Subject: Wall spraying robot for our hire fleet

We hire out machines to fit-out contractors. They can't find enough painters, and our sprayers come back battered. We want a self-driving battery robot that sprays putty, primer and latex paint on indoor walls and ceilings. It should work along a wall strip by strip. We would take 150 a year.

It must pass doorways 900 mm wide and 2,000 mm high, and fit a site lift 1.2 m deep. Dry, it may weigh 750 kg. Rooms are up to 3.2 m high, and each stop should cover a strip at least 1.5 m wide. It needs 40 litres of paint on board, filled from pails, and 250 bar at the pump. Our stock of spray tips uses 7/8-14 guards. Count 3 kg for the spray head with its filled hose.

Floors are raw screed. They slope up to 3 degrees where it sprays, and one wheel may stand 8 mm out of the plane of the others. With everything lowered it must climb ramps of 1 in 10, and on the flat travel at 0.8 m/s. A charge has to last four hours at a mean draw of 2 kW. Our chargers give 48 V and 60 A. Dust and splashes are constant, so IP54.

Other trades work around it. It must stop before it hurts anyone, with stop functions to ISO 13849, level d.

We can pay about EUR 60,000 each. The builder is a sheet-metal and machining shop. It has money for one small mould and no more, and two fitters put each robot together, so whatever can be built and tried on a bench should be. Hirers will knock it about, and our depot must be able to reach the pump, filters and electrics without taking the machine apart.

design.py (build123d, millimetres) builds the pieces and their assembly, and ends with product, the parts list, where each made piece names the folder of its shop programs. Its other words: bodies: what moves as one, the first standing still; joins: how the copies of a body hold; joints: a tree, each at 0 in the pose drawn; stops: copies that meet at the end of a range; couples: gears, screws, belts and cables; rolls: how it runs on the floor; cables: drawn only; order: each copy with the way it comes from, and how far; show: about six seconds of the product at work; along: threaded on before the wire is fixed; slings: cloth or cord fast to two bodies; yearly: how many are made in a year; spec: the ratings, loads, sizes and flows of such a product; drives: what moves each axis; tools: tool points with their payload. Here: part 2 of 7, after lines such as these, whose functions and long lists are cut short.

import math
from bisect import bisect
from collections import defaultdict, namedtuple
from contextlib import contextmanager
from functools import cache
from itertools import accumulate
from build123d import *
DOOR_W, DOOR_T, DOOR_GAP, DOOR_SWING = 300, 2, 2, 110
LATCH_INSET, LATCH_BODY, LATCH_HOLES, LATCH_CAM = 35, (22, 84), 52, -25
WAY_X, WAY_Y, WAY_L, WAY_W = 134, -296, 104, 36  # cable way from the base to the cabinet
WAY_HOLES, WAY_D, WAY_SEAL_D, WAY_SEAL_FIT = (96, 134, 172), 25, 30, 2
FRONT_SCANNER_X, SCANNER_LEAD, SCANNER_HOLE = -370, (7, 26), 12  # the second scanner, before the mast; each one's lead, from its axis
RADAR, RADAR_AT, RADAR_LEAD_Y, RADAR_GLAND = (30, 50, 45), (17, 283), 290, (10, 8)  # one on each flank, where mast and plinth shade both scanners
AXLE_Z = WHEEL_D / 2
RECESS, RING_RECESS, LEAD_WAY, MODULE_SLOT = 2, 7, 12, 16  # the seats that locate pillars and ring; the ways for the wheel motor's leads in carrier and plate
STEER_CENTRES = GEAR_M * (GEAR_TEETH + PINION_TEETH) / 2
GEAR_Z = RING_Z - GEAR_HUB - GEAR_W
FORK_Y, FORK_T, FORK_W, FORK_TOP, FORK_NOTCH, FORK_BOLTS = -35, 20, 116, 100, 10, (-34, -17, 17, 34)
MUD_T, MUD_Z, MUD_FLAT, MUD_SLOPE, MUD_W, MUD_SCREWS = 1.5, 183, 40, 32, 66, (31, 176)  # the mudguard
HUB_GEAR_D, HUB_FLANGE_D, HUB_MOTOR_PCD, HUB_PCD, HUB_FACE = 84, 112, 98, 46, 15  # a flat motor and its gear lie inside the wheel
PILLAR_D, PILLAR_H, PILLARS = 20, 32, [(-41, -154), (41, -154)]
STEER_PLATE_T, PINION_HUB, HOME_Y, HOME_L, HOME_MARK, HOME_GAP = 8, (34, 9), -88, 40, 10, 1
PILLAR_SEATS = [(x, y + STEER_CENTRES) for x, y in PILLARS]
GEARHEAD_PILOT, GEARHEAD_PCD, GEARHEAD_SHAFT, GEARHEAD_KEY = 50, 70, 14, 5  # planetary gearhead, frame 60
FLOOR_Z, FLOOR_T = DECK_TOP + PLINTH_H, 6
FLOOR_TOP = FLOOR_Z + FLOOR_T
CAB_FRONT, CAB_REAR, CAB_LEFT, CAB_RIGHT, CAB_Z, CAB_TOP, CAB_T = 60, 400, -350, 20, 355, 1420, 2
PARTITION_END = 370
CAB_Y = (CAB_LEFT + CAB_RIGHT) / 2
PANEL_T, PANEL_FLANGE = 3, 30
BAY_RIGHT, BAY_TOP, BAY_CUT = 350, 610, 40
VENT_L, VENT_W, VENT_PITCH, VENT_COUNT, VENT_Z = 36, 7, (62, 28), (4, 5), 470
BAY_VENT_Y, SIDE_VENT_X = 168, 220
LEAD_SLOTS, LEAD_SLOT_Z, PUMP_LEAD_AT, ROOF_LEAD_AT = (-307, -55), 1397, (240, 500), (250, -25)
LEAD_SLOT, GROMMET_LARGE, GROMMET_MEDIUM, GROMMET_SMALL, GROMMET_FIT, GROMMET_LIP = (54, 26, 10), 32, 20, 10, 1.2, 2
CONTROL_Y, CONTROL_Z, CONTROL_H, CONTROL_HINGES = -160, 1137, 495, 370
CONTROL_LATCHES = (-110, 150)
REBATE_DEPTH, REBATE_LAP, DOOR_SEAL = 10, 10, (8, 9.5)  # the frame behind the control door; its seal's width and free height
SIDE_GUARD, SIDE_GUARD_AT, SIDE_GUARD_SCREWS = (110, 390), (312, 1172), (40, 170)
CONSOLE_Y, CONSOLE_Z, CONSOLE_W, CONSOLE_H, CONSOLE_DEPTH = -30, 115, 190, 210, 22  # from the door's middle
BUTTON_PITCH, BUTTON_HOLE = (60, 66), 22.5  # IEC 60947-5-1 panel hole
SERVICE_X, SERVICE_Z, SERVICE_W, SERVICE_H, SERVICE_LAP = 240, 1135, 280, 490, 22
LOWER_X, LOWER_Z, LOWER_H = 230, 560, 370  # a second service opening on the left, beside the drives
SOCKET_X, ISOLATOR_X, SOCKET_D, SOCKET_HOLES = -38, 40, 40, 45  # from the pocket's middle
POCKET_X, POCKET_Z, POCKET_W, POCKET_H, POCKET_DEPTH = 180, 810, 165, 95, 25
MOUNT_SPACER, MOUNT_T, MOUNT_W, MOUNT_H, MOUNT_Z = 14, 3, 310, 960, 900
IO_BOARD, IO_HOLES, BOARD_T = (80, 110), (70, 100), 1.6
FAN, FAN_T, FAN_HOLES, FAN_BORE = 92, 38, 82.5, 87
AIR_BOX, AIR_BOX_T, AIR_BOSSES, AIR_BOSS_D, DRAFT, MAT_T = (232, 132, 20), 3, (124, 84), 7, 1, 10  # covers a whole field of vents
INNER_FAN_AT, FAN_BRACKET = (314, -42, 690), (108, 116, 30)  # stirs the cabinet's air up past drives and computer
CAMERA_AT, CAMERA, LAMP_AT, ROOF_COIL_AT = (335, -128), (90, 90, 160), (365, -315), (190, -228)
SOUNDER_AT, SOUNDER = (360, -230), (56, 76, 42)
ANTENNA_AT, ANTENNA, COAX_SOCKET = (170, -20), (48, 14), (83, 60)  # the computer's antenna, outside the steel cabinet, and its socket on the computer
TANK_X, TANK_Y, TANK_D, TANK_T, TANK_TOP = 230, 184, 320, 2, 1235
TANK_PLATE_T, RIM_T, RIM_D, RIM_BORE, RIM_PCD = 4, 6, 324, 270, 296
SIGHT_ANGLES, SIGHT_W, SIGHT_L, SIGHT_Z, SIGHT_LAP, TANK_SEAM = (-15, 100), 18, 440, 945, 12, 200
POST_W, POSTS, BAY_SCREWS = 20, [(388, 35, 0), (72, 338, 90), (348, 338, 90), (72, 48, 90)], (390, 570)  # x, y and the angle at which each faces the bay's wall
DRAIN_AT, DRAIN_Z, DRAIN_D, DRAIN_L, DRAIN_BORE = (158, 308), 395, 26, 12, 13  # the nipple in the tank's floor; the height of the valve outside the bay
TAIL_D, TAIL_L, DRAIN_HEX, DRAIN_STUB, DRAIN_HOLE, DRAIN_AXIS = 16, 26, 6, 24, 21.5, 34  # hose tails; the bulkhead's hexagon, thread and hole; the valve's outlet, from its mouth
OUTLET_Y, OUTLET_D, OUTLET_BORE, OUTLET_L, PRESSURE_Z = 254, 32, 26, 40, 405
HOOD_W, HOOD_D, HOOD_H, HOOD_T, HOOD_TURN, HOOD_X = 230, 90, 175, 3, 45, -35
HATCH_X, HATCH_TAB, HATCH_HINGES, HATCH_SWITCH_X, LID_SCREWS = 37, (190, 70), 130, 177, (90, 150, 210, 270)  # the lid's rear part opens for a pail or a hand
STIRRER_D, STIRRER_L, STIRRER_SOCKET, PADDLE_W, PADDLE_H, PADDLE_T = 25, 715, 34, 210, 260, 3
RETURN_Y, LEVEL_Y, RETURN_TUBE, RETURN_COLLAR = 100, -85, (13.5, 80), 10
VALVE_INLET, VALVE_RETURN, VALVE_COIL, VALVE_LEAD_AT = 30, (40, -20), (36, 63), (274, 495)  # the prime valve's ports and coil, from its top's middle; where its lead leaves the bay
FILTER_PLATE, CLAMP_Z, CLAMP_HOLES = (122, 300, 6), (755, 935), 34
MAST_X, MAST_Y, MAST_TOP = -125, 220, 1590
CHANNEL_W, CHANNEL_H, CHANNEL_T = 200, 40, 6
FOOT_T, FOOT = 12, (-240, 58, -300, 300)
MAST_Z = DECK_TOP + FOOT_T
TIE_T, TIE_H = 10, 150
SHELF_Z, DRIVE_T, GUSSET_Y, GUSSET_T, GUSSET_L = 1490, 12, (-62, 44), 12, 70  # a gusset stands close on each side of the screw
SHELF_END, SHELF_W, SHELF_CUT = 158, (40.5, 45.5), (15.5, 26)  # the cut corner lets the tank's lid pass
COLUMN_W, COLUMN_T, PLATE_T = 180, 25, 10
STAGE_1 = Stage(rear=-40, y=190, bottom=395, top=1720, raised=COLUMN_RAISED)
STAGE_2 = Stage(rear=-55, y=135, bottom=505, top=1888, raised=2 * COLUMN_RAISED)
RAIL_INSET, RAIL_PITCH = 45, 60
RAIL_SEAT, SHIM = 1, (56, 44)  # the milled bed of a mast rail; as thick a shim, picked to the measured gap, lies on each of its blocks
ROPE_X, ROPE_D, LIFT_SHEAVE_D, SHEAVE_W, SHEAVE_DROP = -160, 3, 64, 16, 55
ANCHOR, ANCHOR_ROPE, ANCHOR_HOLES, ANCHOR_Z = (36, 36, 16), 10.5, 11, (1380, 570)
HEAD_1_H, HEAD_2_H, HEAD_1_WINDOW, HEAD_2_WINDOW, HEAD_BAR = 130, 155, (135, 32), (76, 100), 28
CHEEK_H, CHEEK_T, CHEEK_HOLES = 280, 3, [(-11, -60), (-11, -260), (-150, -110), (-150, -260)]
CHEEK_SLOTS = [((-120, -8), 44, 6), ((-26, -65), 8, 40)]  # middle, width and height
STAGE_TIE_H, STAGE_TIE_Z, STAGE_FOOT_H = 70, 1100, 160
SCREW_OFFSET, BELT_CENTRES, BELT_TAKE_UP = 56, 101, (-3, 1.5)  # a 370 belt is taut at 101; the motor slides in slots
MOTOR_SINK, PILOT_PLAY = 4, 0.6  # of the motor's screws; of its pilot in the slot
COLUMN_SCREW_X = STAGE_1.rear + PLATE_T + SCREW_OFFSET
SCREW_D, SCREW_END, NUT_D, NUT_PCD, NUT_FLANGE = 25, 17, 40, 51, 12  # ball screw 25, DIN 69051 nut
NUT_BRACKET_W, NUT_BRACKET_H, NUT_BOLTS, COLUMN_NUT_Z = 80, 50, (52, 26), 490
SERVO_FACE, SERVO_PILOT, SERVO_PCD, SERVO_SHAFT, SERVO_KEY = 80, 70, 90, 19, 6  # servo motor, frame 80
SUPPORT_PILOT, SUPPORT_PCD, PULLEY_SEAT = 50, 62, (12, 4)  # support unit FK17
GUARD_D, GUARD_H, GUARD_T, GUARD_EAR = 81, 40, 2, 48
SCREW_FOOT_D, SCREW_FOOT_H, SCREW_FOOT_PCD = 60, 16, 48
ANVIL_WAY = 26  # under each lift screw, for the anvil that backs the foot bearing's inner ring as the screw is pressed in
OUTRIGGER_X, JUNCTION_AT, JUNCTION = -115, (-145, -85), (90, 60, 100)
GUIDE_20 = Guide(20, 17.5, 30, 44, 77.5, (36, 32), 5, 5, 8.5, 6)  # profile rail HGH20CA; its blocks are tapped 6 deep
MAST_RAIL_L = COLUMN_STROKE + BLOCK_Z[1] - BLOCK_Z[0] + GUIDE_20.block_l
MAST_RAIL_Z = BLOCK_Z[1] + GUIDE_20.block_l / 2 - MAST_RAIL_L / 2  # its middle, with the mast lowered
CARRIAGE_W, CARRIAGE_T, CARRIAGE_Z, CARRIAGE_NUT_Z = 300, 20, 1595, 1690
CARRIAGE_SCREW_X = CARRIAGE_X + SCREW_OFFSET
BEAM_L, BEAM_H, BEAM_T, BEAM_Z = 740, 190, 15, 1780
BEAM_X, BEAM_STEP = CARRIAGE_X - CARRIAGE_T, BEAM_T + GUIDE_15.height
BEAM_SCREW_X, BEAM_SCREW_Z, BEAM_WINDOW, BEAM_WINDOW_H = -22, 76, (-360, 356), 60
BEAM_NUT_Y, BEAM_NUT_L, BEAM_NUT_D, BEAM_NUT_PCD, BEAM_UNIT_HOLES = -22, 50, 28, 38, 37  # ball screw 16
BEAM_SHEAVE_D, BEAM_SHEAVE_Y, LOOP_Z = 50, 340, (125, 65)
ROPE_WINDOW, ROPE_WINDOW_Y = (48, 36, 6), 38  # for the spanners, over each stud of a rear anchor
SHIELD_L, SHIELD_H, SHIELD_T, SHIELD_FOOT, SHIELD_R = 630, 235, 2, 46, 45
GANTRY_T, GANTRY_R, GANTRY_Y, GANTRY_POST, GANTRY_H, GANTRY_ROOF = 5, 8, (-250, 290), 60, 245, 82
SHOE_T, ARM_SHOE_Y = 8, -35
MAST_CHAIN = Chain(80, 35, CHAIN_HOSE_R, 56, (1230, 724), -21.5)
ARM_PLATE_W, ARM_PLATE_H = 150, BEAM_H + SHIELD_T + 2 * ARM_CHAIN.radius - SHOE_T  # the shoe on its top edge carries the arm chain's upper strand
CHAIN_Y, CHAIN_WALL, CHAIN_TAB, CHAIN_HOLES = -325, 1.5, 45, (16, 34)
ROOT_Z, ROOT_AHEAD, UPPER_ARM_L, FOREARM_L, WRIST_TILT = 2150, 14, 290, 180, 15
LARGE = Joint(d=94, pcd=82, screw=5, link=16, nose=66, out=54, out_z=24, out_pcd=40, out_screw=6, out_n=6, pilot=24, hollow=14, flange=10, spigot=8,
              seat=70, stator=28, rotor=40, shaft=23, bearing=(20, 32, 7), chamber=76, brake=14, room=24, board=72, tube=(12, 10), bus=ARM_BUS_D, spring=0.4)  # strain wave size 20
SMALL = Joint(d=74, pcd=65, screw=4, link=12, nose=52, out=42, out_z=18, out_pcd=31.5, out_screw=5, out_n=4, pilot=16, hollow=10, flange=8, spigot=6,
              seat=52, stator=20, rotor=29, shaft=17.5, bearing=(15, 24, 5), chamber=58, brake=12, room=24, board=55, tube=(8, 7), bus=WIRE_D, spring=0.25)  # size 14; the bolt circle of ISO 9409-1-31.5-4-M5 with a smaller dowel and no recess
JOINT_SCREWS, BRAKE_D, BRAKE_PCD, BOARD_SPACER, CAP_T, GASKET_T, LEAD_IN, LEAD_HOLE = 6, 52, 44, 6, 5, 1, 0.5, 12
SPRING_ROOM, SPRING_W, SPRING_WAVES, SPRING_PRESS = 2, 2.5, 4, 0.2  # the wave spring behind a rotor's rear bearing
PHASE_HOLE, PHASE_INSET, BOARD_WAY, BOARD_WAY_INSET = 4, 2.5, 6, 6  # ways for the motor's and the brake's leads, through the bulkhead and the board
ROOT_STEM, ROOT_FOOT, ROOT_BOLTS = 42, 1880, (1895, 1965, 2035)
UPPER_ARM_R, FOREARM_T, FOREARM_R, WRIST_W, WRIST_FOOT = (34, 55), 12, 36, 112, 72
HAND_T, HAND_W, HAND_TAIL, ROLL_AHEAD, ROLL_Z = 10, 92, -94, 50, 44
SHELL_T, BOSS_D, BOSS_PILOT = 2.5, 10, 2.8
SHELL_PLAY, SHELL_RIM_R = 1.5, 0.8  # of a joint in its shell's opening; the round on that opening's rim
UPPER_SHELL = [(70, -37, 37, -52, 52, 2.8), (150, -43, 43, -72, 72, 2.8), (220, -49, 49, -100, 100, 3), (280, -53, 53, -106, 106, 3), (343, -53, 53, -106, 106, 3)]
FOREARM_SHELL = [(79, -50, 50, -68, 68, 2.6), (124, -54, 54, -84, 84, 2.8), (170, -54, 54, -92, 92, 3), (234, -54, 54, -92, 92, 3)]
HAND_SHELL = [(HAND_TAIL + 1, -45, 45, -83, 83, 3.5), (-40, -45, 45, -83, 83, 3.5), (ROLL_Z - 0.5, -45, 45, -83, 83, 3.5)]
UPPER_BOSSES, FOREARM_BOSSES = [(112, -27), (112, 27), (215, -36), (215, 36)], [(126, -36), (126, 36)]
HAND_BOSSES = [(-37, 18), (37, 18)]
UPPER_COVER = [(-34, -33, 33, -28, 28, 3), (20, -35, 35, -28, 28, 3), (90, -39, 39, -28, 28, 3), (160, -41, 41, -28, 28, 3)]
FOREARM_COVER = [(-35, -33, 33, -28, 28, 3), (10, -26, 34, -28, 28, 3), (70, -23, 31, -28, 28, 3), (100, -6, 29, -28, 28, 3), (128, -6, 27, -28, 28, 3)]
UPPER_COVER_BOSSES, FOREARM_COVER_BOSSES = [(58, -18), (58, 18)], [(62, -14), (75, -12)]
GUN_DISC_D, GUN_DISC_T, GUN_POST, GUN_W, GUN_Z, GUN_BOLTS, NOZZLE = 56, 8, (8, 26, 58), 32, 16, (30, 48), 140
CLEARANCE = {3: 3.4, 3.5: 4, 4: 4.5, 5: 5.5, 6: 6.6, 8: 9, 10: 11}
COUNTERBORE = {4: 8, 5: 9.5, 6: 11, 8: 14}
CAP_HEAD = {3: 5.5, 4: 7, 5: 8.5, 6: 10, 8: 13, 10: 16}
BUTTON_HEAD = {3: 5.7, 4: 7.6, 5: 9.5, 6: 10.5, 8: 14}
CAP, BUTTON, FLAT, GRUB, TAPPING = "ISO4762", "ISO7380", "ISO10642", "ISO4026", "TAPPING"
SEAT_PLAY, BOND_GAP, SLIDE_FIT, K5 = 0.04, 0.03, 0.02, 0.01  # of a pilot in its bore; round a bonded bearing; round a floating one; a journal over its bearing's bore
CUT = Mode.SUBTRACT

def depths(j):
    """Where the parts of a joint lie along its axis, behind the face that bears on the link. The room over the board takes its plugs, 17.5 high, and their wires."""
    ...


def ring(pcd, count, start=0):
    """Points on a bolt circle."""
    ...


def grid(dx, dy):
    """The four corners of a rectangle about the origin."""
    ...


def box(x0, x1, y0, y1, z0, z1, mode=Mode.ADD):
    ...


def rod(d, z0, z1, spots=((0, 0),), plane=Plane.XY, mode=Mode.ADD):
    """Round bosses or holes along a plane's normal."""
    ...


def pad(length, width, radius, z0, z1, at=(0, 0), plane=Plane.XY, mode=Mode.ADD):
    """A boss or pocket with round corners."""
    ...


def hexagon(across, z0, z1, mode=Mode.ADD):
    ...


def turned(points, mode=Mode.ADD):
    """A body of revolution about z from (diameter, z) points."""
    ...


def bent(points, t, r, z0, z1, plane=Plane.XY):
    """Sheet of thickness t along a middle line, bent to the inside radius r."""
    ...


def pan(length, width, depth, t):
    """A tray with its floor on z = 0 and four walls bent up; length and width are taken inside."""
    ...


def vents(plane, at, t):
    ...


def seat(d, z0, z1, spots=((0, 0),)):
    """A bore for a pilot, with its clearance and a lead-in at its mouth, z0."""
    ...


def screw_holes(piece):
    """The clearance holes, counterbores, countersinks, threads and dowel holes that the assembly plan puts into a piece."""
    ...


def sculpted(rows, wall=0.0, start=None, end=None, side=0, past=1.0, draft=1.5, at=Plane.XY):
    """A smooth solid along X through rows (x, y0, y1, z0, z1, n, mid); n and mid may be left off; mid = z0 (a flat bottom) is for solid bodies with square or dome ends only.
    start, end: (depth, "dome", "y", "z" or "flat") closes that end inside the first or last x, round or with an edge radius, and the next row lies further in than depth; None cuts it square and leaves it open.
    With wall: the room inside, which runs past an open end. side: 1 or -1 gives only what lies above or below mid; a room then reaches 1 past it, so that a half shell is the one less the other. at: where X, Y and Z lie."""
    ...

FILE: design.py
@cache
def make_wheel_carrier():
    top = GEAR_Z - AXLE_Z
    with BuildPart() as p:
        with BuildSketch():
            Circle(FORK_W / 2)
            Polygon((-FORK_W / 2, 0), (FORK_W / 2, 0), (FORK_TOP / 2, top), (-FORK_TOP / 2, top), align=None)
            with Locations((0, top)):
                RectangleRounded(LEAD_WAY, 2 * FORK_NOTCH, 2, mode=CUT)
        extrude(amount=FORK_T)
        seat(HUB_GEAR_D, 0, FORK_T)
        screw_holes("Wheel carrier")
    return p.part


@cache
def make_mudguard():
    """It lies between the tyre and both the gear and the motor's lead; its origin lies on the carrier's face."""
    t, x = MUD_T, MUD_FLAT + MUD_SLOPE
    with BuildPart() as p:
        bent([(-x, t / 2 - MUD_SLOPE), (-MUD_FLAT, t / 2), (MUD_FLAT, t / 2), (x, t / 2 - MUD_SLOPE)], t, t, -MUD_W, -3 * t, Plane.XZ)
        bent([(10, t / 2), (t / 2, t / 2), (t / 2, MUD_SCREWS[1] - MUD_Z - 7)], t, t, 3 - MUD_FLAT, MUD_FLAT - 3, Plane.YZ)
        screw_holes("Mudguard")
    return p.part


@cache
def make_steering_plate():
    t = STEER_PLATE_T
    with BuildPart() as p:
        pad(108, 84, 10, 0, t, (0, -2))
        pad(30, 40, 8, 0, t, (0, STEER_CENTRES + HOME_Y - 12))
        seat(GEARHEAD_PILOT, 0, t)
        seat(PILLAR_D, t, t - RECESS, PILLAR_SEATS)
        screw_holes("Steering plate")
    return p.part


@cache
def make_pillar():
    with BuildPart() as p:
        turned([(9, 0), (PILLAR_D - 1, 0), (PILLAR_D, 0.5), (PILLAR_D, PILLAR_H - 0.5), (PILLAR_D - 1, PILLAR_H), (9, PILLAR_H)])
    return p.part


# ================================================================ cabinet; the origins of floor, shell, partition and the bay's walls lie over the base's middle, each at its own foot
def bay_outline(inset, gap=1):
    """The corners of the tank's bay, that far inside its walls."""
    x, y, cut = CAB_REAR - inset, BAY_RIGHT - inset, BAY_CUT - inset * (2 - math.sqrt(2))
    return [(x, CAB_RIGHT + gap), (x, y - cut), (x - cut, y), (CAB_FRONT + inset, y), (CAB_FRONT + inset, CAB_RIGHT + gap)]


@cache
def make_cabinet_floor():
    inset = CAB_T + 0.2
    with BuildPart() as p:
        with BuildSketch() as plan:
            Polygon((CAB_FRONT + inset, CAB_LEFT + inset), (CAB_REAR - inset, CAB_LEFT + inset), *bay_outline(inset)[1:4], align=None)
            fillet(plan.vertices(), 4)
        extrude(amount=FLOOR_T)
        rod(WAY_SEAL_D, 0, FLOOR_T, [(x, WAY_Y) for x in WAY_HOLES], mode=CUT)
        screw_holes("Cabinet floor")
    return p.part


@cache
def make_cabinet_shell():
    t, height = CAB_T, CAB_TOP - CAB_Z
    rear, left = Plane.YZ.offset(CAB_REAR - t), Plane.XZ.offset(-CAB_LEFT - t)
    with BuildPart() as p:
        bent([(CAB_FRONT, CAB_LEFT + t / 2), (CAB_REAR - t / 2, CAB_LEFT + t / 2), (CAB_REAR - t / 2, CAB_RIGHT - t / 2), (PARTITION_END, CAB_RIGHT - t / 2)], t, t, 0, height)
        box(CAB_FRONT, CAB_REAR, CAB_RIGHT - 2 * t, CAB_RIGHT, 0, FLOOR_TOP - CAB_Z, CUT)  # the return flange stands on the floor
        pad(DOOR_W + 2 * DOOR_GAP, CONTROL_H + 2 * DOOR_GAP, 4, 0, t, (CONTROL_Y, CONTROL_Z - CAB_Z), rear, CUT)
        for x, z, opening in ((SERVICE_X, SERVICE_Z, SERVICE_H), (LOWER_X, LOWER_Z, LOWER_H)):
            pad(SERVICE_W - 2 * SERVICE_LAP, opening - 2 * SERVICE_LAP, 10, 0, t, (x, z - CAB_Z), left, CUT)
        pad(POCKET_W, POCKET_H, 3, 0, t, (POCKET_X, POCKET_Z - CAB_Z), left, CUT)
        vents(rear, (CAB_Y, VENT_Z - CAB_Z), t)
        screw_holes("Cabinet shell")
    return p.part


@cache
def make_partition():
    with BuildPart() as p:
        box(CAB_FRONT, PARTITION_END, CAB_RIGHT - CAB_T, CAB_RIGHT, 0, CAB_TOP - FLOOR_TOP)
        rod(GROMMET_LARGE, 0, CAB_T, [(PUMP_LEAD_AT[0], PUMP_LEAD_AT[1] - FLOOR_TOP)], Plane.XZ.offset(-CAB_RIGHT), CUT)  # the leads of pump, valve and fan
        screw_holes("Partition")
    return p.part


@cache
def make_side_guard():
    """It keeps pails and splashes off the cabinet, beside the tank's hatch."""
    with BuildPart() as p:
        pad(*SIDE_GUARD, 6, 0, CAB_T)
        screw_holes("Side guard")
    return p.part


@cache
def make_bay_wall():
    """It unscrews, and frees the pump's screws, union and suction sleeve; the pump then slides out to the rear, between the posts."""
    with BuildPart() as p:
        bent([*bay_outline(CAB_T / 2)[:3], (CAB_FRONT, BAY_RIGHT - CAB_T / 2)], CAB_T, CAB_T, 0, BAY_TOP - CAB_Z)
        vents(Plane.YZ.offset(CAB_REAR), (BAY_VENT_Y, VENT_Z - CAB_Z), CAB_T)
        vents(Plane.XZ.offset(-BAY_RIGHT), (SIDE_VENT_X, VENT_Z - CAB_Z), CAB_T)
        screw_holes("Bay wall")
    return p.part


@cache
def make_bay_front():
    with BuildPart() as p:
        box(CAB_FRONT, CAB_FRONT + CAB_T, CAB_RIGHT, BAY_RIGHT - CAB_T - 0.5, 0, BAY_TOP - CAB_Z)
        rod(GROMMET_LARGE, 0, CAB_T, [(OUTLET_Y, PRESSURE_Z - CAB_Z)], Plane.YZ.offset(CAB_FRONT), CUT)  # the pump's union
        rod(GROMMET_SMALL, 0, CAB_T, [(VALVE_LEAD_AT[0], VALVE_LEAD_AT[1] - CAB_Z)], Plane.YZ.offset(CAB_FRONT), CUT)  # the valve's lead
        rod(DRAIN_HOLE, 0, CAB_T, [(DRAIN_AT[1], DRAIN_Z - CAB_Z)], Plane.YZ.offset(CAB_FRONT), CUT)  # the drain's bulkhead
    return p.part


@cache
def make_tank_post():
    with BuildPart() as p:
        box(-POST_W / 2, POST_W / 2, -POST_W / 2, POST_W / 2, 0, BAY_TOP - TANK_PLATE_T - FLOOR_TOP)
        screw_holes("Tank post")
    return p.part


@cache
def make_front_panel():
    t, y = PANEL_T, (CAB_RIGHT - CAB_LEFT) / 2 - CAB_T - PANEL_T / 2 - 0.1
    with BuildPart() as p:
        bent([(PANEL_FLANGE, -y), (t / 2, -y), (t / 2, y), (PANEL_FLANGE, y)], t, t, 0, CAB_TOP - PANEL_T - 0.5 - FLOOR_TOP)
        for y in LEAD_SLOTS:
            pad(*LEAD_SLOT, 0, t, (y - CAB_Y, LEAD_SLOT_Z - 1 - FLOOR_TOP), Plane.YZ, CUT)  # leads to the mast
        screw_holes("Front panel")
    return p.part


@cache
def make_roof():
    t, y = PANEL_T, (CAB_RIGHT - CAB_LEFT) / 2 - CAB_T - PANEL_T / 2 - 0.1
    with BuildPart() as p:
        bent([(-y, -PANEL_FLANGE), (-y, -t / 2), (y, -t / 2), (y, -PANEL_FLANGE)], t, t, CAB_FRONT + PANEL_FLANGE + 2, CAB_REAR - 8, Plane.YZ)
        box(CAB_FRONT, CAB_REAR - CAB_T - 0.3, -y + 1.5 * t, y - 1.5 * t, -t, 0)
        rod(20, -t, 0, [(CAMERA_AT[0], CAMERA_AT[1] - CAB_Y)], mode=CUT)
        rod(BUTTON_HOLE, -t, 0, [(x, y - CAB_Y) for x, y in (LAMP_AT, ANTENNA_AT)], mode=CUT)
        rod(LEAD_HOLE, -t, 0, [(SOUNDER_AT[0], SOUNDER_AT[1] - CAB_Y)], mode=CUT)  # under the sounder's gasket
        rod(GROMMET_MEDIUM, -t, 0, [(ROOF_LEAD_AT[0], ROOF_LEAD_AT[1] - CAB_Y)], mode=CUT)  # stirrer lead
        screw_holes("Roof")
    return p.part


@cache
def make_service_panel():
    with BuildPart() as p:
        pad(SERVICE_W, SERVICE_H, 6, 0, CAB_T)
        screw_holes("Service panel")
    return p.part


@cache
def make_lower_panel():
    with BuildPart() as p:
        pad(SERVICE_W, LOWER_H, 6, 0, CAB_T)
        vents(Plane.XY, (0, VENT_Z - LOWER_Z), CAB_T)
        screw_holes("Lower panel")
    return p.part


@cache
def make_filter_box():
    """Its rim lies on the wall round the vents, so that all air passes the mat; the fan stands on its back."""
    (length, width, depth), t = AIR_BOX, AIR_BOX_T
    with BuildPart() as p:
        for inset, mode in ((0, Mode.ADD), (t, CUT)):
            with BuildSketch() as rim:
                RectangleRounded(length - 2 * inset, width - 2 * inset, 6 - inset)
            extrude(rim.sketch, amount=depth - inset, taper=DRAFT, mode=mode)
        with BuildSketch() as bosses:
            with Locations(*grid(*AIR_BOSSES)):
                Circle(AIR_BOSS_D / 2)
        extrude(bosses.sketch, amount=depth - t, taper=-DRAFT)
        fillet(p.edges().filter_by_position(Axis.Z, depth - t - 0.01, depth - t + 0.01), t / 4)
        rod(BOSS_PILOT, 0, depth, grid(*AIR_BOSSES), mode=CUT)
        rod(FAN_BORE, 0, depth, mode=CUT)
        screw_holes("Filter box")
    return p.part


@cache
def make_fan_bracket():
    (width, reach, leg), t, wall = FAN_BRACKET, CAB_T, CAB_RIGHT - CAB_T - INNER_FAN_AT[1]
    with BuildPart() as p:
        bent([(wall - reach, -t / 2), (wall - t / 2, -t / 2), (wall - t / 2, -leg)], t, t, -width / 2, width / 2, Plane.YZ)
        rod(FAN_BORE, -t, 0, mode=CUT)
        screw_holes("Fan bracket")
    return p.part


def panel_gasket(piece, height):
    with BuildPart() as p:
        pad(SERVICE_W, height, 6, 0, GASKET_T)
        pad(SERVICE_W - 2 * SERVICE_LAP, height - 2 * SERVICE_LAP, 10, 0, GASKET_T, mode=CUT)
        screw_holes(piece)
    return p.part


@cache
def make_service_gasket():
    return panel_gasket("Service gasket", SERVICE_H)


@cache
def make_lower_gasket():
    return panel_gasket("Lower gasket", LOWER_H)


@cache
def make_socket_pocket():
    with BuildPart() as p:
        pan(POCKET_W + 2, POCKET_H + 2, POCKET_DEPTH, CAB_T)
        rod(SOCKET_D + 0.5, 0, CAB_T, [(SOCKET_X, 0), (ISOLATOR_X, 0)], mode=CUT)
        screw_holes("Socket pocket")
    return p.part


@cache
def make_control_door():
    with BuildPart() as p:
        pad(DOOR_W, CONTROL_H, 3, -DOOR_T, 0, plane=Plane.YZ)
        pad(CONSOLE_W, CONSOLE_H, 3, -DOOR_T, 0, (CONSOLE_Y, CONSOLE_Z), Plane.YZ, CUT)
        for z in CONTROL_LATCHES:
            pad(LATCH_BODY[0] + 0.5, LATCH_BODY[1] + 0.5, 1, -DOOR_T, 0, (DOOR_W / 2 - LATCH_INSET, z), Plane.YZ, CUT)
        screw_holes("Control door")
    return p.part


@cache
def make_door_frame():
    """A rebate behind the control door's opening: its floor carries the seal, and the latches draw against its back."""
    with BuildPart() as p:
        pan(DOOR_W + 2 * DOOR_GAP + 2, CONTROL_H + 2 * DOOR_GAP + 2, REBATE_DEPTH, CAB_T)
        pad(DOOR_W - 2 * REBATE_LAP, CONTROL_H - 2 * REBATE_LAP, 4, 0, CAB_T, mode=CUT)
    return p.part


@cache
def make_console():
    with BuildPart() as p:
        pan(CONSOLE_W + 2, CONSOLE_H + 2, CONSOLE_DEPTH, CAB_T)
        with GridLocations(*BUTTON_PITCH, 3, 3):
            Hole(BUTTON_HOLE / 2)
    return p.part


@cache
def make_mounting_plate():
    with BuildPart() as p:
        pad(MOUNT_W, MOUNT_H, 5, -MOUNT_T, 0)
        screw_holes("Mounting plate")
    return p.part


@cache
def make_io_board():
    with BuildPart() as p:
        box(-IO_BOARD[0] / 2, IO_BOARD[0] / 2, -IO_BOARD[1] / 2, IO_BOARD[1] / 2, 0, BOARD_T)
        rod(3.2, 0, BOARD_T, grid(*IO_HOLES), mode=CUT)
    return p.part


# ================================================================ tank
@cache
def make_tank_bottom():
    with BuildPart() as p:
        with BuildSketch() as plan:
            Polygon(*[(x - TANK_X, y - TANK_Y) for x, y in bay_outline(CAB_T + 0.7, 3.2)], align=None)
            fillet(plan.vertices(), 4)
        extrude(amount=TANK_PLATE_T)
        rod(OUTLET_D + 0.3, 0, TANK_PLATE_T, [(0, OUTLET_Y - TANK_Y)], mode=CUT)
        rod(DRAIN_D + 0.3, 0, TANK_PLATE_T, [(DRAIN_AT[0] - TANK_X, DRAIN_AT[1] - TANK_Y)], mode=CUT)
        screw_holes("Tank bottom")
    return p.part


@cache
def make_tank_outlet():
    with BuildPart() as p:
        turned([(OUTLET_BORE, 3), (OUTLET_D + 8, 3), (OUTLET_D + 8, 0), (OUTLET_D, 0), (OUTLET_D, 2 - OUTLET_L), (OUTLET_D - 2, -OUTLET_L), (OUTLET_BORE, -OUTLET_L)])
    return p.part


@cache
def make_tank_shell():
    with BuildPart() as p:
        rod(TANK_D, 0, TANK_TOP - BAY_TOP)
        rod(TANK_D - 2 * TANK_T, 0, TANK_TOP - BAY_TOP, mode=CUT)
        for angle in SIGHT_ANGLES:
            with BuildSketch(Plane.YZ.rotated((0, 0, angle))):
                with Locations((0, SIGHT_Z - BAY_TOP)):
                    SlotOverall(SIGHT_L, SIGHT_W, rotation=90)
            extrude(amount=TANK_D, mode=CUT)
    return p.part


@cache
def make_tank_rim():
    with BuildPart() as p:
        rod(RIM_D, 0, RIM_T)
        pad(2 * (HATCH_TAB[0] - RIM_D / 2) + 10, 28, 8, 0, RIM_T, (RIM_D / 2 - 5, 0))  # carries the hatch's switch
        rod(RIM_BORE, 0, RIM_T, mode=CUT)
        screw_holes("Tank rim")
    return p.part


@cache
def make_tank_lid():
    with BuildPart() as p:
        rod(RIM_D, 0, TANK_PLATE_T)
        box(HATCH_X - DOOR_GAP / 2, RIM_D, -RIM_D, RIM_D, 0, TANK_PLATE_T, CUT)
        rod(STIRRER_D + 3, 0, TANK_PLATE_T, [(HOOD_X, 0)], mode=CUT)
        rod(RETURN_TUBE[0] + 0.3, 0, TANK_PLATE_T, [(HOOD_X, RETURN_Y)], mode=CUT)  # the return's nipple
        rod(BUTTON_HOLE, 0, TANK_PLATE_T, [(HOOD_X, LEVEL_Y)], mode=CUT)  # level sensor
        screw_holes("Tank lid")
    return p.part


@cache
def make_tank_hatch():
    reach, width = HATCH_TAB
    with BuildPart() as p:
        rod(RIM_D, 0, TANK_PLATE_T)
        pad(reach, width, 10, 0, TANK_PLATE_T, (reach / 2, 0))  # a tab for the fingers
        box(-RIM_D, HATCH_X + DOOR_GAP / 2, -RIM_D, RIM_D, 0, TANK_PLATE_T, CUT)
        screw_holes("Tank hatch")
    return p.part


@cache
def make_stirrer_hood():
    x, top = HOOD_D / 2 - HOOD_T / 2, HOOD_H - HOOD_T / 2
    with BuildPart() as p:
        bent([(-HOOD_D / 2, top), (x, top), (x, 0)], HOOD_T, HOOD_T, -HOOD_W / 2, HOOD_W / 2, Plane.XZ)
        rod(GEARHEAD_PILOT + 0.3, HOOD_H - HOOD_T, HOOD_H, mode=CUT)
        screw_holes("Stirrer hood")
    return p.part


@cache
def make_hood_wall():
    with BuildPart() as p:
        box(0, HOOD_T, -HOOD_W / 2, HOOD_W / 2, 0, HOOD_H - HOOD_T)
    return p.part


@cache
def make_stirrer_shaft():
    with BuildPart() as p:
        rod(STIRRER_D, -STIRRER_L, 0)
        turned([(0, 0), (GEARHEAD_SHAFT + 0.1, 0), (GEARHEAD_SHAFT + 0.1, -STIRRER_SOCKET), (0, -STIRRER_SOCKET - 4.2)], CUT)
        screw_holes("Stirrer shaft")
    return p.part


@cache
def make_paddle():
    with BuildPart() as p:
        pad(PADDLE_W, PADDLE_H, 20, 0, PADDLE_T)
        for at in grid(PADDLE_W / 2 - 4, PADDLE_H / 2 - 10):
            pad(PADDLE_W / 2 - 44, PADDLE_H / 2 - 34, 10, 0, PADDLE_T, at, mode=CUT)
        screw_holes("Paddle")
    return p.part


@cache
def make_filter_plate():
    width, height, t = FILTER_PLATE
    with BuildPart() as p:
        pad(width, height, 8, 0, t)
        screw_holes("Filter plate")
    return p.part

# ================================================================ mast
@cache
def make_mast_foot():
    x0, x1, y0, y1 = FOOT
    with BuildPart() as p:
        pad(x1 - x0, y1 - y0, 10, 0, FOOT_T, ((x0 + x1) / 2, 0))
        for y in (y0, y1):  # the radars' leads
            pad(SCANNER_HOLE + 2, 2 * (y1 - RADAR_LEAD_Y) + SCANNER_HOLE, 5, 0, FOOT_T, (RADAR_AT[0], y), mode=CUT)
        rod(ANVIL_WAY, 0, FOOT_T, [(COLUMN_SCREW_X, 0)], mode=CUT)
        screw_holes("Mast foot")
    return p.part


def mast_channel(piece):
    with BuildPart() as p:
        box(-CHANNEL_W / 2, CHANNEL_W / 2, 0, CHANNEL_H, 0, MAST_TOP - MAST_Z)
        box(-CHANNEL_W / 2 + CHANNEL_T, CHANNEL_W / 2 - CHANNEL_T, CHANNEL_T, CHANNEL_H, 0, MAST_TOP - MAST_Z, CUT)
        screw_holes(piece)
    return p.part


@cache
def make_right_mast_channel():
    return mast_channel("Right mast channel")


@cache
def make_left_mast_channel():
    return mast_channel("Left mast channel")


@cache
def make_mast_tie():
    with BuildPart() as p:
        pad(2 * (MAST_Y + CHANNEL_H) - 16, TIE_H, 3, 0, TIE_T, (0, -TIE_H / 2))
        screw_holes("Mast tie")
    return p.part


@cache
def make_gusset():
    with BuildPart() as p:
        with BuildSketch(Plane.XZ):
            Polygon((0, 0), (0, -46), (24, -46), (GUSSET_L, -26), (GUSSET_L, 0), align=None)
        extrude(amount=GUSSET_T / 2, both=True)
        screw_holes("Gusset")
    return p.part


MOTOR_HOLES = ring(SERVO_PCD, 4, 45)


def drive_seats():
    """The seat of the screw's support unit at the origin, and on +x the slots in which the motor slides to tension its belt."""
    first, last = BELT_TAKE_UP
    seat(SUPPORT_PILOT, 0, DRIVE_T)
    for width, depth, spots in ((SERVO_PILOT + PILOT_PLAY, DRIVE_T, [(0, 0)]), (COUNTERBORE[6], MOTOR_SINK, MOTOR_HOLES), (CLEARANCE[6], DRIVE_T, MOTOR_HOLES)):
        with BuildSketch(Plane.XY.offset(DRIVE_T)) as slots:
            with Locations(*[(BELT_CENTRES + (first + last) / 2 + x, y) for x, y in spots]):
                SlotCenterToCenter(last - first, width)
        extrude(slots.sketch, amount=-depth, mode=CUT)


@cache
def make_drive_shelf():
    first, (front, rear), (across, back) = GUSSET_Y[0] - 12, SHELF_W, SHELF_CUT
    with BuildPart() as p:
        with BuildSketch() as plan:
            Polygon((first, -rear), (SHELF_END - back, -rear), (SHELF_END, across - rear), (SHELF_END, front), (first, front), align=None)
            fillet(plan.vertices(), 4)
        extrude(amount=DRIVE_T)
        drive_seats()
        screw_holes("Drive shelf")
    return p.part


def column(piece, stage, side):
    """A stage's side member, from its rear outer corner at the foot."""
    with BuildPart() as p:
        box(-COLUMN_W, 0, *sorted((0, -side * COLUMN_T)), 0, stage.top - stage.bottom)
        pad(GUIDE_20.rail_w + 0.1, MAST_RAIL_L + 12, 5.5, -RAIL_SEAT, RAIL_SEAT, (-RAIL_INSET, MAST_RAIL_Z + stage.raised - stage.bottom), Plane.XZ, CUT)
        if stage is STAGE_1:
            at = (ROPE_X - stage.rear, stage.top - SHEAVE_DROP - stage.bottom)
            pad(SHEAVE_W, LIFT_SHEAVE_D + 22, 5.5, -COLUMN_T, COLUMN_T, at, Plane.XZ, CUT)
        screw_holes(piece)
    return p.part


@cache
def make_right_outer_column():
    return column("Right outer column", STAGE_1, 1)


@cache
def make_left_outer_column():
    return column("Left outer column", STAGE_1, -1)


@cache
def make_right_inner_column():
    return column("Right inner column", STAGE_2, 1)


@cache
def make_left_inner_column():
    return column("Left inner column", STAGE_2, -1)


def stage_plate(piece, stage, height, window=None, rows=()):
    """A plate across a stage's back, with two windows in each row."""
    with BuildPart() as p:
        pad(2 * stage.y, height, 2, 0, PLATE_T)
        for z in rows:
            for side in (-1, 1):
                pad(*window, 5, 0, PLATE_T, (side * (window[0] + HEAD_BAR) / 2, z), mode=CUT)
        screw_holes(piece)
    return p.part


@cache
def make_outer_head_plate():
    return stage_plate("Outer head plate", STAGE_1, HEAD_1_H, HEAD_1_WINDOW, (-27, 27))


@cache
def make_inner_head_plate():
    return stage_plate("Inner head plate", STAGE_2, HEAD_2_H, HEAD_2_WINDOW, (0,))


@cache
def make_outer_tie():
    return stage_plate("Outer tie", STAGE_1, STAGE_TIE_H)


@cache
def make_inner_tie():
    return stage_plate("Inner tie", STAGE_2, STAGE_TIE_H)


@cache
def make_outer_foot_plate():
    return stage_plate("Outer foot plate", STAGE_1, STAGE_FOOT_H)


@cache
def make_cheek():
    with BuildPart() as p:
        pad(COLUMN_W, CHEEK_H, 2, -CHEEK_T / 2, CHEEK_T / 2, (-COLUMN_W / 2, -CHEEK_H / 2))
        pad(GUIDE_20.block_w + 4, 2 * (CHEEK_H - 92), 4, -CHEEK_T, CHEEK_T, (-RAIL_INSET, -CHEEK_H), mode=CUT)
        pad(SHEAVE_W + 10, LIFT_SHEAVE_D + 16, 4, -CHEEK_T, CHEEK_T, (ROPE_X - STAGE_1.rear, -SHEAVE_DROP), mode=CUT)
        for at, width, height in CHEEK_SLOTS:
            pad(width, height, 2, -CHEEK_T, CHEEK_T, at, mode=CUT)
        screw_holes("Cheek")
    return p.part


@cache
def make_guide_shim():
    with BuildPart() as p:
        pad(*SHIM, 2, 0, RAIL_SEAT)
        screw_holes("Guide shim")
    return p.part


def stage_end(z0, z1, half):
    """The inner stage's top or bottom plate, about the carriage screw, with a nose between the carriage's rails."""
    rear, front = STAGE_2.rear - CARRIAGE_SCREW_X, STAGE_2.rear - COLUMN_W - CARRIAGE_SCREW_X
    with BuildSketch(Plane.XY.offset(z0)) as plan:
        with Locations(((rear + front) / 2, 0)):
            Rectangle(COLUMN_W, 2 * half)
        with Locations((0, 0)):
            RectangleRounded(2 * (GUARD_EAR + 6), 100, 10)
    extrude(plan.sketch, amount=z1 - z0)


@cache
def make_inner_top_plate():
    with BuildPart() as p:
        stage_end(0, DRIVE_T, STAGE_2.y)
        drive_seats()
        rod(24, 0, DRIVE_T, [(JUNCTION_AT[0] - CARRIAGE_SCREW_X, JUNCTION_AT[1])], mode=CUT)  # the motor's leads
        screw_holes("Inner top plate")
    return p.part


@cache
def make_inner_bottom_plate():
    with BuildPart() as p:
        stage_end(0, DRIVE_T, STAGE_2.y - COLUMN_T)
        rod(ANVIL_WAY, 0, DRIVE_T, mode=CUT)
        screw_holes("Inner bottom plate")
    return p.part


@cache
def make_outrigger():
    reach = -CHAIN_Y + MAST_CHAIN.width / 2 - STAGE_2.y - CHEEK_T
    with BuildPart() as p:
        with BuildSketch() as plan:
            Polygon((0, 0), (-reach, 0), (-reach, -125), (-reach + MAST_CHAIN.width, -125), (-reach + MAST_CHAIN.width + 30, -46), (0, -46), align=None)
            fillet(plan.vertices().filter_by(lambda v: v.X < -1), 6)
        extrude(amount=PLATE_T)
        screw_holes("Outrigger")
    return p.part


@cache
def make_nut_bracket():
    with BuildPart() as p:
        with BuildSketch() as plan:
            with Locations((-SCREW_OFFSET, 0)):
                Rectangle(SCREW_OFFSET + 28, NUT_BRACKET_W, align=(Align.MIN, Align.CENTER))
            fillet(plan.vertices().group_by(Axis.X)[-1], 12)
        extrude(amount=-NUT_BRACKET_H)
        seat(NUT_D, 0, -NUT_BRACKET_H)
        screw_holes("Nut bracket")
    return p.part


@cache
def make_screw_foot():
    h = SCREW_FOOT_H
    with BuildPart() as p:  # seat for a 6003 bearing
        turned([(30, 0), (SCREW_FOOT_D - 1, 0), (SCREW_FOOT_D, 0.5), (SCREW_FOOT_D, h - 1), (SCREW_FOOT_D - 2, h), (36, h), (35 + BOND_GAP, h - LEAD_IN), (35 + BOND_GAP, h - 11), (30, h - 11)])
        screw_holes("Screw foot")
    return p.part


@cache
def make_belt_guard():
    with BuildPart() as p:
        for d, top, mode in ((GUARD_D, GUARD_H, Mode.ADD), (GUARD_D - 2 * GUARD_T, GUARD_H - GUARD_T, CUT)):
            with BuildSketch():
                with Locations((BELT_CENTRES / 2, 0)):
                    SlotCenterToCenter(BELT_CENTRES, d)
            extrude(amount=top, mode=mode)
        for x, way in ((-GUARD_EAR, 1), (BELT_CENTRES + GUARD_EAR, -1)):
            pad(15, 16, 3, 0, 4, (x + 1.5 * way, 0))
        screw_holes("Belt guard")
    return p.part


@cache
def make_rope_anchor():
    length, width, height = ANCHOR
    with BuildPart() as p:
        box(-length / 2, length / 2, -width / 2, width / 2, 0, height)
        screw_holes("Rope anchor")
    return p.part


# ================================================================ carriage and traverse; each plate's origin is the middle of its lower rear edge
@cache
def make_carriage_plate():
    with BuildPart() as p:
        box(-CARRIAGE_T, 0, -CARRIAGE_W / 2, CARRIAGE_W / 2, 0, BEAM_Z + BEAM_H - CARRIAGE_Z)
        screw_holes("Carriage plate")
    return p.part


@cache
def make_fixed_beam():
    first, last = BEAM_WINDOW
    with BuildPart() as p:
        box(-BEAM_T, 0, -BEAM_L / 2, BEAM_L / 2, 0, BEAM_H)
        pad(last - first, BEAM_WINDOW_H, 7, -BEAM_T, 0, ((first + last) / 2, BEAM_SCREW_Z), Plane.YZ, CUT)
        screw_holes("Fixed beam")
    return p.part


def rope_windows(z):
    """The ropes behind a plate are tensioned and locked through these, with the traverse run out."""
    for side in (-1, 1):
        pad(*ROPE_WINDOW, -BEAM_T, 0, (side * ROPE_WINDOW_Y, z), Plane.YZ, CUT)


def sliding_beam(piece, notches, anchors=()):
    with BuildPart() as p:
        box(-BEAM_T, 0, -BEAM_L / 2, BEAM_L / 2, 0, BEAM_H)
        for z in notches:  # a sheave lies in one at each end
            for side in (-1, 1):
                pad(2 * (BEAM_L / 2 - BEAM_SHEAVE_Y + BEAM_SHEAVE_D / 2 + 10), SHEAVE_W, 5.5, -BEAM_T, 0, (side * BEAM_L / 2, z), Plane.YZ, CUT)
        for z in anchors:
            rope_windows(z)
        screw_holes(piece)
    return p.part


@cache
def make_middle_beam():
    return sliding_beam("Middle beam", LOOP_Z[:1])


@cache
def make_outer_beam():
    return sliding_beam("Outer beam", LOOP_Z, LOOP_Z[:1])


@cache
def make_arm_plate():
    with BuildPart() as p:
        box(-BEAM_T, 0, -ARM_PLATE_W / 2, ARM_PLATE_W / 2, 0, ARM_PLATE_H)
        rope_windows(LOOP_Z[1])
        screw_holes("Arm plate")
    return p.part


@cache
def make_beam_nut_bracket():
    with BuildPart() as p:
        box(-BEAM_STEP - BEAM_SCREW_X, 19, -25, 25, -BEAM_NUT_L, 0)
        seat(BEAM_NUT_D, 0, -BEAM_NUT_L)
        screw_holes("Beam nut bracket")
    return p.part


@cache
def make_shield():
    t = SHIELD_T
    with BuildPart() as p:
        bent([(-SHIELD_FOOT, t / 2), (-t / 2, t / 2), (-t / 2, SHIELD_H)], t, t, -SHIELD_L / 2, SHIELD_L / 2, Plane.XZ)
        fillet(p.edges().filter_by(Axis.X).group_by(Axis.Z)[-1], SHIELD_R)
        box(-SHIELD_FOOT, -2 * t, -BEAM_L / 2, BEAM_L / 2, 0, t)
        screw_holes("Shield")
    return p.part


@cache
def make_chain_gantry():
    t, (first, last), foot = GANTRY_T, GANTRY_Y, -55
    with BuildPart() as p:
        bent([(t / 2, foot), (t / 2, GANTRY_H - t / 2), (-GANTRY_ROOF, GANTRY_H - t / 2)], t, GANTRY_R, -last, -first, Plane.XZ)
        pad(last - first - 2 * GANTRY_POST, 2 * (GANTRY_H - 50 - foot), 12, 0, t, ((first + last) / 2, foot), Plane.YZ, CUT)
        box(0, t, -BEAM_L / 2, first, foot, 0)  # carries the carriage chain's end
        screw_holes("Chain gantry")
    return p.part


@cache
def make_beam_chain_shoe():
    with BuildPart() as p:
        pad(84, 52, 4, 0, SHOE_T)
        screw_holes("Beam chain shoe")
    return p.part


@cache
def make_arm_chain_shoe():
    with BuildPart() as p:
        pad(44, 50, 4, 0, SHOE_T)
        screw_holes("Arm chain shoe")
    return p.part


# ================================================================ arm joints; z points to the output, from the face that bears on the link
def joint_housing(piece, j):
    z, c, seat, floor = depths(j), LEAD_IN, j.bearing[1] + SLIDE_FIT, j.bearing[1] - 2 * SPRING_W - 1
    with BuildPart() as p:
        turned([(j.seat + 2 * c, -j.flange), (j.d - 2 * c, -j.flange), (j.d, -j.flange - c), (j.d, z.end + c), (j.d - 2 * c, z.end), (j.chamber + 2 * c, z.end),
                (j.chamber, z.end + c), (j.chamber, z.bulkhead), (floor, z.bulkhead), (floor, z.bearing - SPRING_ROOM), (seat, z.bearing - SPRING_ROOM), (seat, z.stator - 2 - c),
                (seat + 2 * c, z.stator - 2), (j.seat - 4, z.stator - 2), (j.seat - 4, z.stator), (j.seat, z.stator), (j.seat, -j.flange - c)])
        rod(LEAD_HOLE, 0, j.d, [(0, z.lead)], Plane.YZ, CUT)
        with Locations((0, PHASE_INSET - j.chamber / 2, z.stator + 4)):
            Cylinder(PHASE_HOLE / 2, z.stator + 4 - z.bulkhead, align=(Align.CENTER, Align.CENTER, Align.MAX), mode=CUT)
            Cone(PHASE_HOLE / 2, 0, 0.3 * PHASE_HOLE, align=(Align.CENTER, Align.CENTER, Align.MIN), mode=CUT)
        screw_holes(piece)
    return p.part


def rotor_shaft(j):
    """It runs in a bearing at each end; wave generator, magnets, brake disc and encoder ring each stop on a shoulder."""
    z, c, journal, collar = depths(j), LEAD_IN, j.bearing[0] + K5, j.shaft + 3
    front, magnets, disc, ring_, end = j.bearing[2], z.stator + 4, z.bulkhead - 1, z.board + 5, z.board + 1
    with BuildPart() as p:
        turned([(j.hollow, front), (journal - 2 * c, front), (journal, front - c), (journal, z.gear), (j.shaft - 2 * c, z.gear), (j.shaft, z.gear - c), (j.shaft, magnets),
                (collar, magnets), (collar, z.stator), (j.shaft, z.stator), (j.shaft, z.stator - 2), (journal, z.stator - 2), (journal, disc + c), (journal - c, disc),
                (j.bearing[0] - 1, disc), (j.bearing[0] - 1, ring_), (j.bearing[0] - 2, ring_), (j.bearing[0] - 2, end + 0.3), (j.bearing[0] - 2.6, end), (j.hollow, end)])
    return p.part


def guard_tube(j):
    """It turns with the output, keeps the cable off the rotor's shaft, and carries the output's encoder ring back to the board."""
    with BuildPart() as p:
        rod(j.tube[0], depths(j).tube_end, depths(j).tube_seat)
        rod(j.tube[1], depths(j).tube_end, depths(j).tube_seat, mode=CUT)
    return p.part


def joint_cap(piece, j):
    with BuildPart() as p:
        turned([(0, -CAP_T), (j.d - 2, -CAP_T), (j.d, 1 - CAP_T), (j.d, 0), (j.chamber - 0.2, 0), (j.chamber - 0.2, 1.5), (j.chamber - 1.2, 2), (0, 2)])
        screw_holes(piece)
    return p.part


def joint_gasket(piece, j):
    with BuildPart() as p:
        rod(j.d, 0, GASKET_T)
        rod(j.chamber + 0.4, 0, GASKET_T, mode=CUT)
        screw_holes(piece)
    return p.part


def joint_board(j):
    with BuildPart() as p:
        rod(j.board, 0, BOARD_T)
        rod(j.hollow, 0, BOARD_T, mode=CUT)
        rod(3.2, 0, BOARD_T, ring(BRAKE_PCD, 3, 60), mode=CUT)
        rod(BOARD_WAY, 0, BOARD_T, [(0, j.board / 2 - BOARD_WAY_INSET)], mode=CUT)
    return p.part


@cache
def make_large_joint_housing():
    return joint_housing("Large joint housing", LARGE)


@cache
def make_large_rotor_shaft():
    return rotor_shaft(LARGE)


@cache
def make_large_guard_tube():
    return guard_tube(LARGE)


@cache
def make_large_joint_cap():
    return joint_cap("Large joint cap", LARGE)


@cache
def make_large_joint_gasket():
    return joint_gasket("Large joint gasket", LARGE)


@cache
def make_large_joint_board():
    return joint_board(LARGE)


@cache
def make_small_joint_housing():
    return joint_housing("Small joint housing", SMALL)


@cache
def make_small_rotor_shaft():
    return rotor_shaft(SMALL)


@cache
def make_small_guard_tube():
    return guard_tube(SMALL)


@cache
def make_small_joint_cap():
    return joint_cap("Small joint cap", SMALL)


@cache
def make_small_joint_gasket():
    return joint_gasket("Small joint gasket", SMALL)


@cache
def make_small_joint_board():
    return joint_board(SMALL)


# ================================================================ arm links; x runs along the link
@cache
def make_root_bracket():
    with BuildPart() as p:
        with BuildSketch() as plan:
            Circle(LARGE.d / 2 + 3)
            with Locations((0, ROOT_AHEAD)):
                Rectangle(ROOT_Z - ROOT_FOOT, ROOT_STEM, align=Align.MAX)
            fillet(plan.vertices().filter_by(lambda v: -LARGE.d < v.X < 0), 10)
        extrude(amount=LARGE.link)
        seat(LARGE.nose, 0, LARGE.link)
        screw_holes("Root bracket")
    return p.part


@cache
def make_upper_arm():
    t, (small, large) = LARGE.link, UPPER_ARM_R
    slope = math.asin((large - small) / UPPER_ARM_L)
    tangent = lambda x, r, side: (x - r * math.sin(slope), side * r * math.cos(slope))
    with BuildPart() as p:
        with BuildSketch():
            with BuildLine():
                ThreePointArc(tangent(0, small, 1), (-small, 0), tangent(0, small, -1))
                ThreePointArc(tangent(UPPER_ARM_L, large, 1), (UPPER_ARM_L + large, 0), tangent(UPPER_ARM_L, large, -1))
                for side in (-1, 1):
                    Line(tangent(0, small, side), tangent(UPPER_ARM_L, large, side))
            make_face()
        extrude(amount=t)
        pad(140, 36, 9, 0, t - 5, (165, 0), mode=CUT)  # lightening pocket under the shell
        pad(36, 16, 7, 0, t, (118, 0), mode=CUT)  # cable way
        seat(LARGE.pilot, 0, t)
        seat(LARGE.nose, 0, t, [(UPPER_ARM_L, 0)])
        screw_holes("Upper arm")
    return p.part


@cache
def make_forearm():
    with BuildPart() as p:
        with BuildSketch() as plan:
            Circle(FOREARM_R)
            Polygon((0, -24), (75, -24), (90, -6), (FOREARM_L + 5, -6), (FOREARM_L + 5, 24), (0, FOREARM_R), align=None)
            fillet(plan.vertices().filter_by(lambda v: v.X > 10), 9)
        extrude(amount=FOREARM_T)
        seat(LARGE.pilot, 0, FOREARM_T)
        pad(34, 14, 6.5, 0, FOREARM_T, (92, 20), mode=CUT)  # cable way
        screw_holes("Forearm")
    return p.part


@cache
def make_wrist_mount():
    with BuildPart() as p:
        with BuildSketch() as plan:
            with Locations((WRIST_FOOT, 0)):
                Rectangle(FOREARM_L - WRIST_FOOT, WRIST_W, align=(Align.MIN, Align.CENTER))
            fillet(plan.vertices().group_by(Axis.X)[0], 28)
            with Locations((FOREARM_L, 0)):
                Circle(WRIST_W / 2)
        extrude(amount=SMALL.link)
        seat(SMALL.nose, 0, SMALL.link, [(FOREARM_L, 0)])
        screw_holes("Wrist mount")
    return p.part


@cache
def make_hand_plate():
    tail = HAND_TAIL + HAND_W / 2
    with BuildPart() as p:
        with BuildSketch():
            with Locations((tail, 0)):
                Circle(HAND_W / 2)
                Rectangle(ROLL_Z - tail, HAND_W, align=(Align.MIN, Align.CENTER))
        extrude(amount=HAND_T)
        seat(SMALL.pilot, 0, HAND_T)
        pad(46, 9, 4.4, 0, HAND_T, (-19, 0), mode=CUT)  # cable way
        screw_holes("Hand plate")
    return p.part


@cache
def make_roll_mount():
    with BuildPart() as p:
        with BuildSketch() as plan:
            with Locations((-ROLL_AHEAD, 0)):
                Rectangle(ROLL_AHEAD + 44, HAND_W, align=(Align.MIN, Align.CENTER))
            fillet(plan.vertices().group_by(Axis.X)[-1], 40)
        extrude(amount=SMALL.link)
        seat(SMALL.nose, 0, SMALL.link)
        screw_holes("Roll mount")
    return p.part


@cache
def make_gun_bracket():
    t, width, height = GUN_POST
    with BuildPart() as p:
        rod(GUN_DISC_D, 0, GUN_DISC_T)
        box(-GUN_W / 2 - t, -GUN_W / 2, -width / 2, width / 2, GUN_DISC_T, height)
        seat(SMALL.pilot, 0, GUN_DISC_T)
        screw_holes("Gun bracket")
    return p.part


def shell(rows, bosses, **ends):
    """A half shell on z = 0, with bosses for its screws."""
    with BuildPart() as p:
        add(sculpted(rows, side=1, draft=0, **ends))
        with BuildPart(mode=CUT):
            add(sculpted(rows, SHELL_T, side=1, draft=0, **ends))
            if bosses:
                rod(BOSS_D, -2, 120, bosses, mode=CUT)
    return p.part


def joint_opening(p, j, x):
    """The way for a joint through a shell's dome; its rim is rounded, so that the wall doesn't run out to an edge."""
    rod(j.d + SHELL_PLAY, -1, 120, [(x, 0)], mode=CUT)
    bore = p.faces().filter_by(GeomType.CYLINDER).sort_by(Axis.X)[-1]
    fillet(bore.edges().filter_by(GeomType.BSPLINE).sort_by(Axis.Z)[-1], SHELL_RIM_R)


@cache
def make_upper_arm_shell():
    with BuildPart() as p:
        add(shell(UPPER_SHELL, UPPER_BOSSES, start=(34, "dome"), end=(53, "dome")))
        joint_opening(p, LARGE, UPPER_ARM_L)
        screw_holes("Upper arm shell")
    return p.part


@cache
def make_forearm_shell():
    with BuildPart() as p:
        add(shell(FOREARM_SHELL, FOREARM_BOSSES, start=(30, "dome"), end=(54, "dome")))
        joint_opening(p, SMALL, FOREARM_L)
        rod(14, 30, 70, [(100, 10)], Plane.XZ, CUT)  # cable way
        screw_holes("Forearm shell")
    return p.part


@cache
def make_hand_shell():
    with BuildPart() as p:
        add(shell(HAND_SHELL, [], start=(45, "dome")))
        for y, z in HAND_BOSSES:
            box(ROLL_Z - 22, ROLL_Z, y - 6.5, y + 6.5, z - HAND_T - 6, z - HAND_T + 5)
        screw_holes("Hand shell")
    return p.part


@cache
def make_upper_arm_cover():
    with BuildPart() as p:
        add(shell(UPPER_COVER, UPPER_COVER_BOSSES, start=(34, "dome"), end=(30, "dome")))
        screw_holes("Upper arm cover")
    return p.part


@cache
def make_forearm_cover():
    with BuildPart() as p:
        add(shell(FOREARM_COVER, FOREARM_COVER_BOSSES, start=(34, "dome"), end=(18, "dome")))
        screw_holes("Forearm cover")
    return p.part


# ================================================================ bought parts
@cache
def fastener(kind, d, length):
    """A screw with its origin under the head, or at the top of a countersunk or grub screw, shank toward -z."""
    tip = min(0.12 * d, 0.6)
    shank = [(0, -length), (d - 2 * tip, -length), (d, tip - length)]
    with BuildPart() as p:
        if kind == CAP:
            head = CAP_HEAD[d]
            turned([*shank, (d, 0), (head, 0), (head, 0.9 * d), (0.9 * head, d), (0, d)])
            hexagon(round(0.8 * d), 0.45 * d, d, CUT)
        elif kind == BUTTON:
            head = BUTTON_HEAD[d]
            turned([*shank, (d, 0), (head, 0), (head, 0.08 * d), (0.88 * head, 0.24 * d), (0.7 * head, 0.42 * d), (0.42 * head, 0.55 * d), (0, 0.55 * d)])
            hexagon(0.6 * d, 0.2 * d, d, CUT)
        elif kind == FLAT:
            turned([*shank, (d, -0.62 * d), (2.24 * d, 0), (0, 0)])
            hexagon(0.6 * d, -0.44 * d, 0, CUT)
        elif kind == GRUB:
            turned([*shank, (d, 0), (0, 0)])
            hexagon(0.5 * d, -0.4 * length, 0, CUT)
        else:
            turned([(0, -length), (0.2 * d, -length), (d, 0.8 * d - length), (d, 0), (6.6, 0), (6.6, 1.7), (4.5, 2.9), (0, 2.9)])
    return p.part


@cache
def dowel(d, length):
    with BuildPart() as p:
        turned([(0, 0), (0.8 * d, 0), (d, 0.1 * d), (d, length - 0.1 * d), (0.8 * d, length), (0, length)])
    return p.part
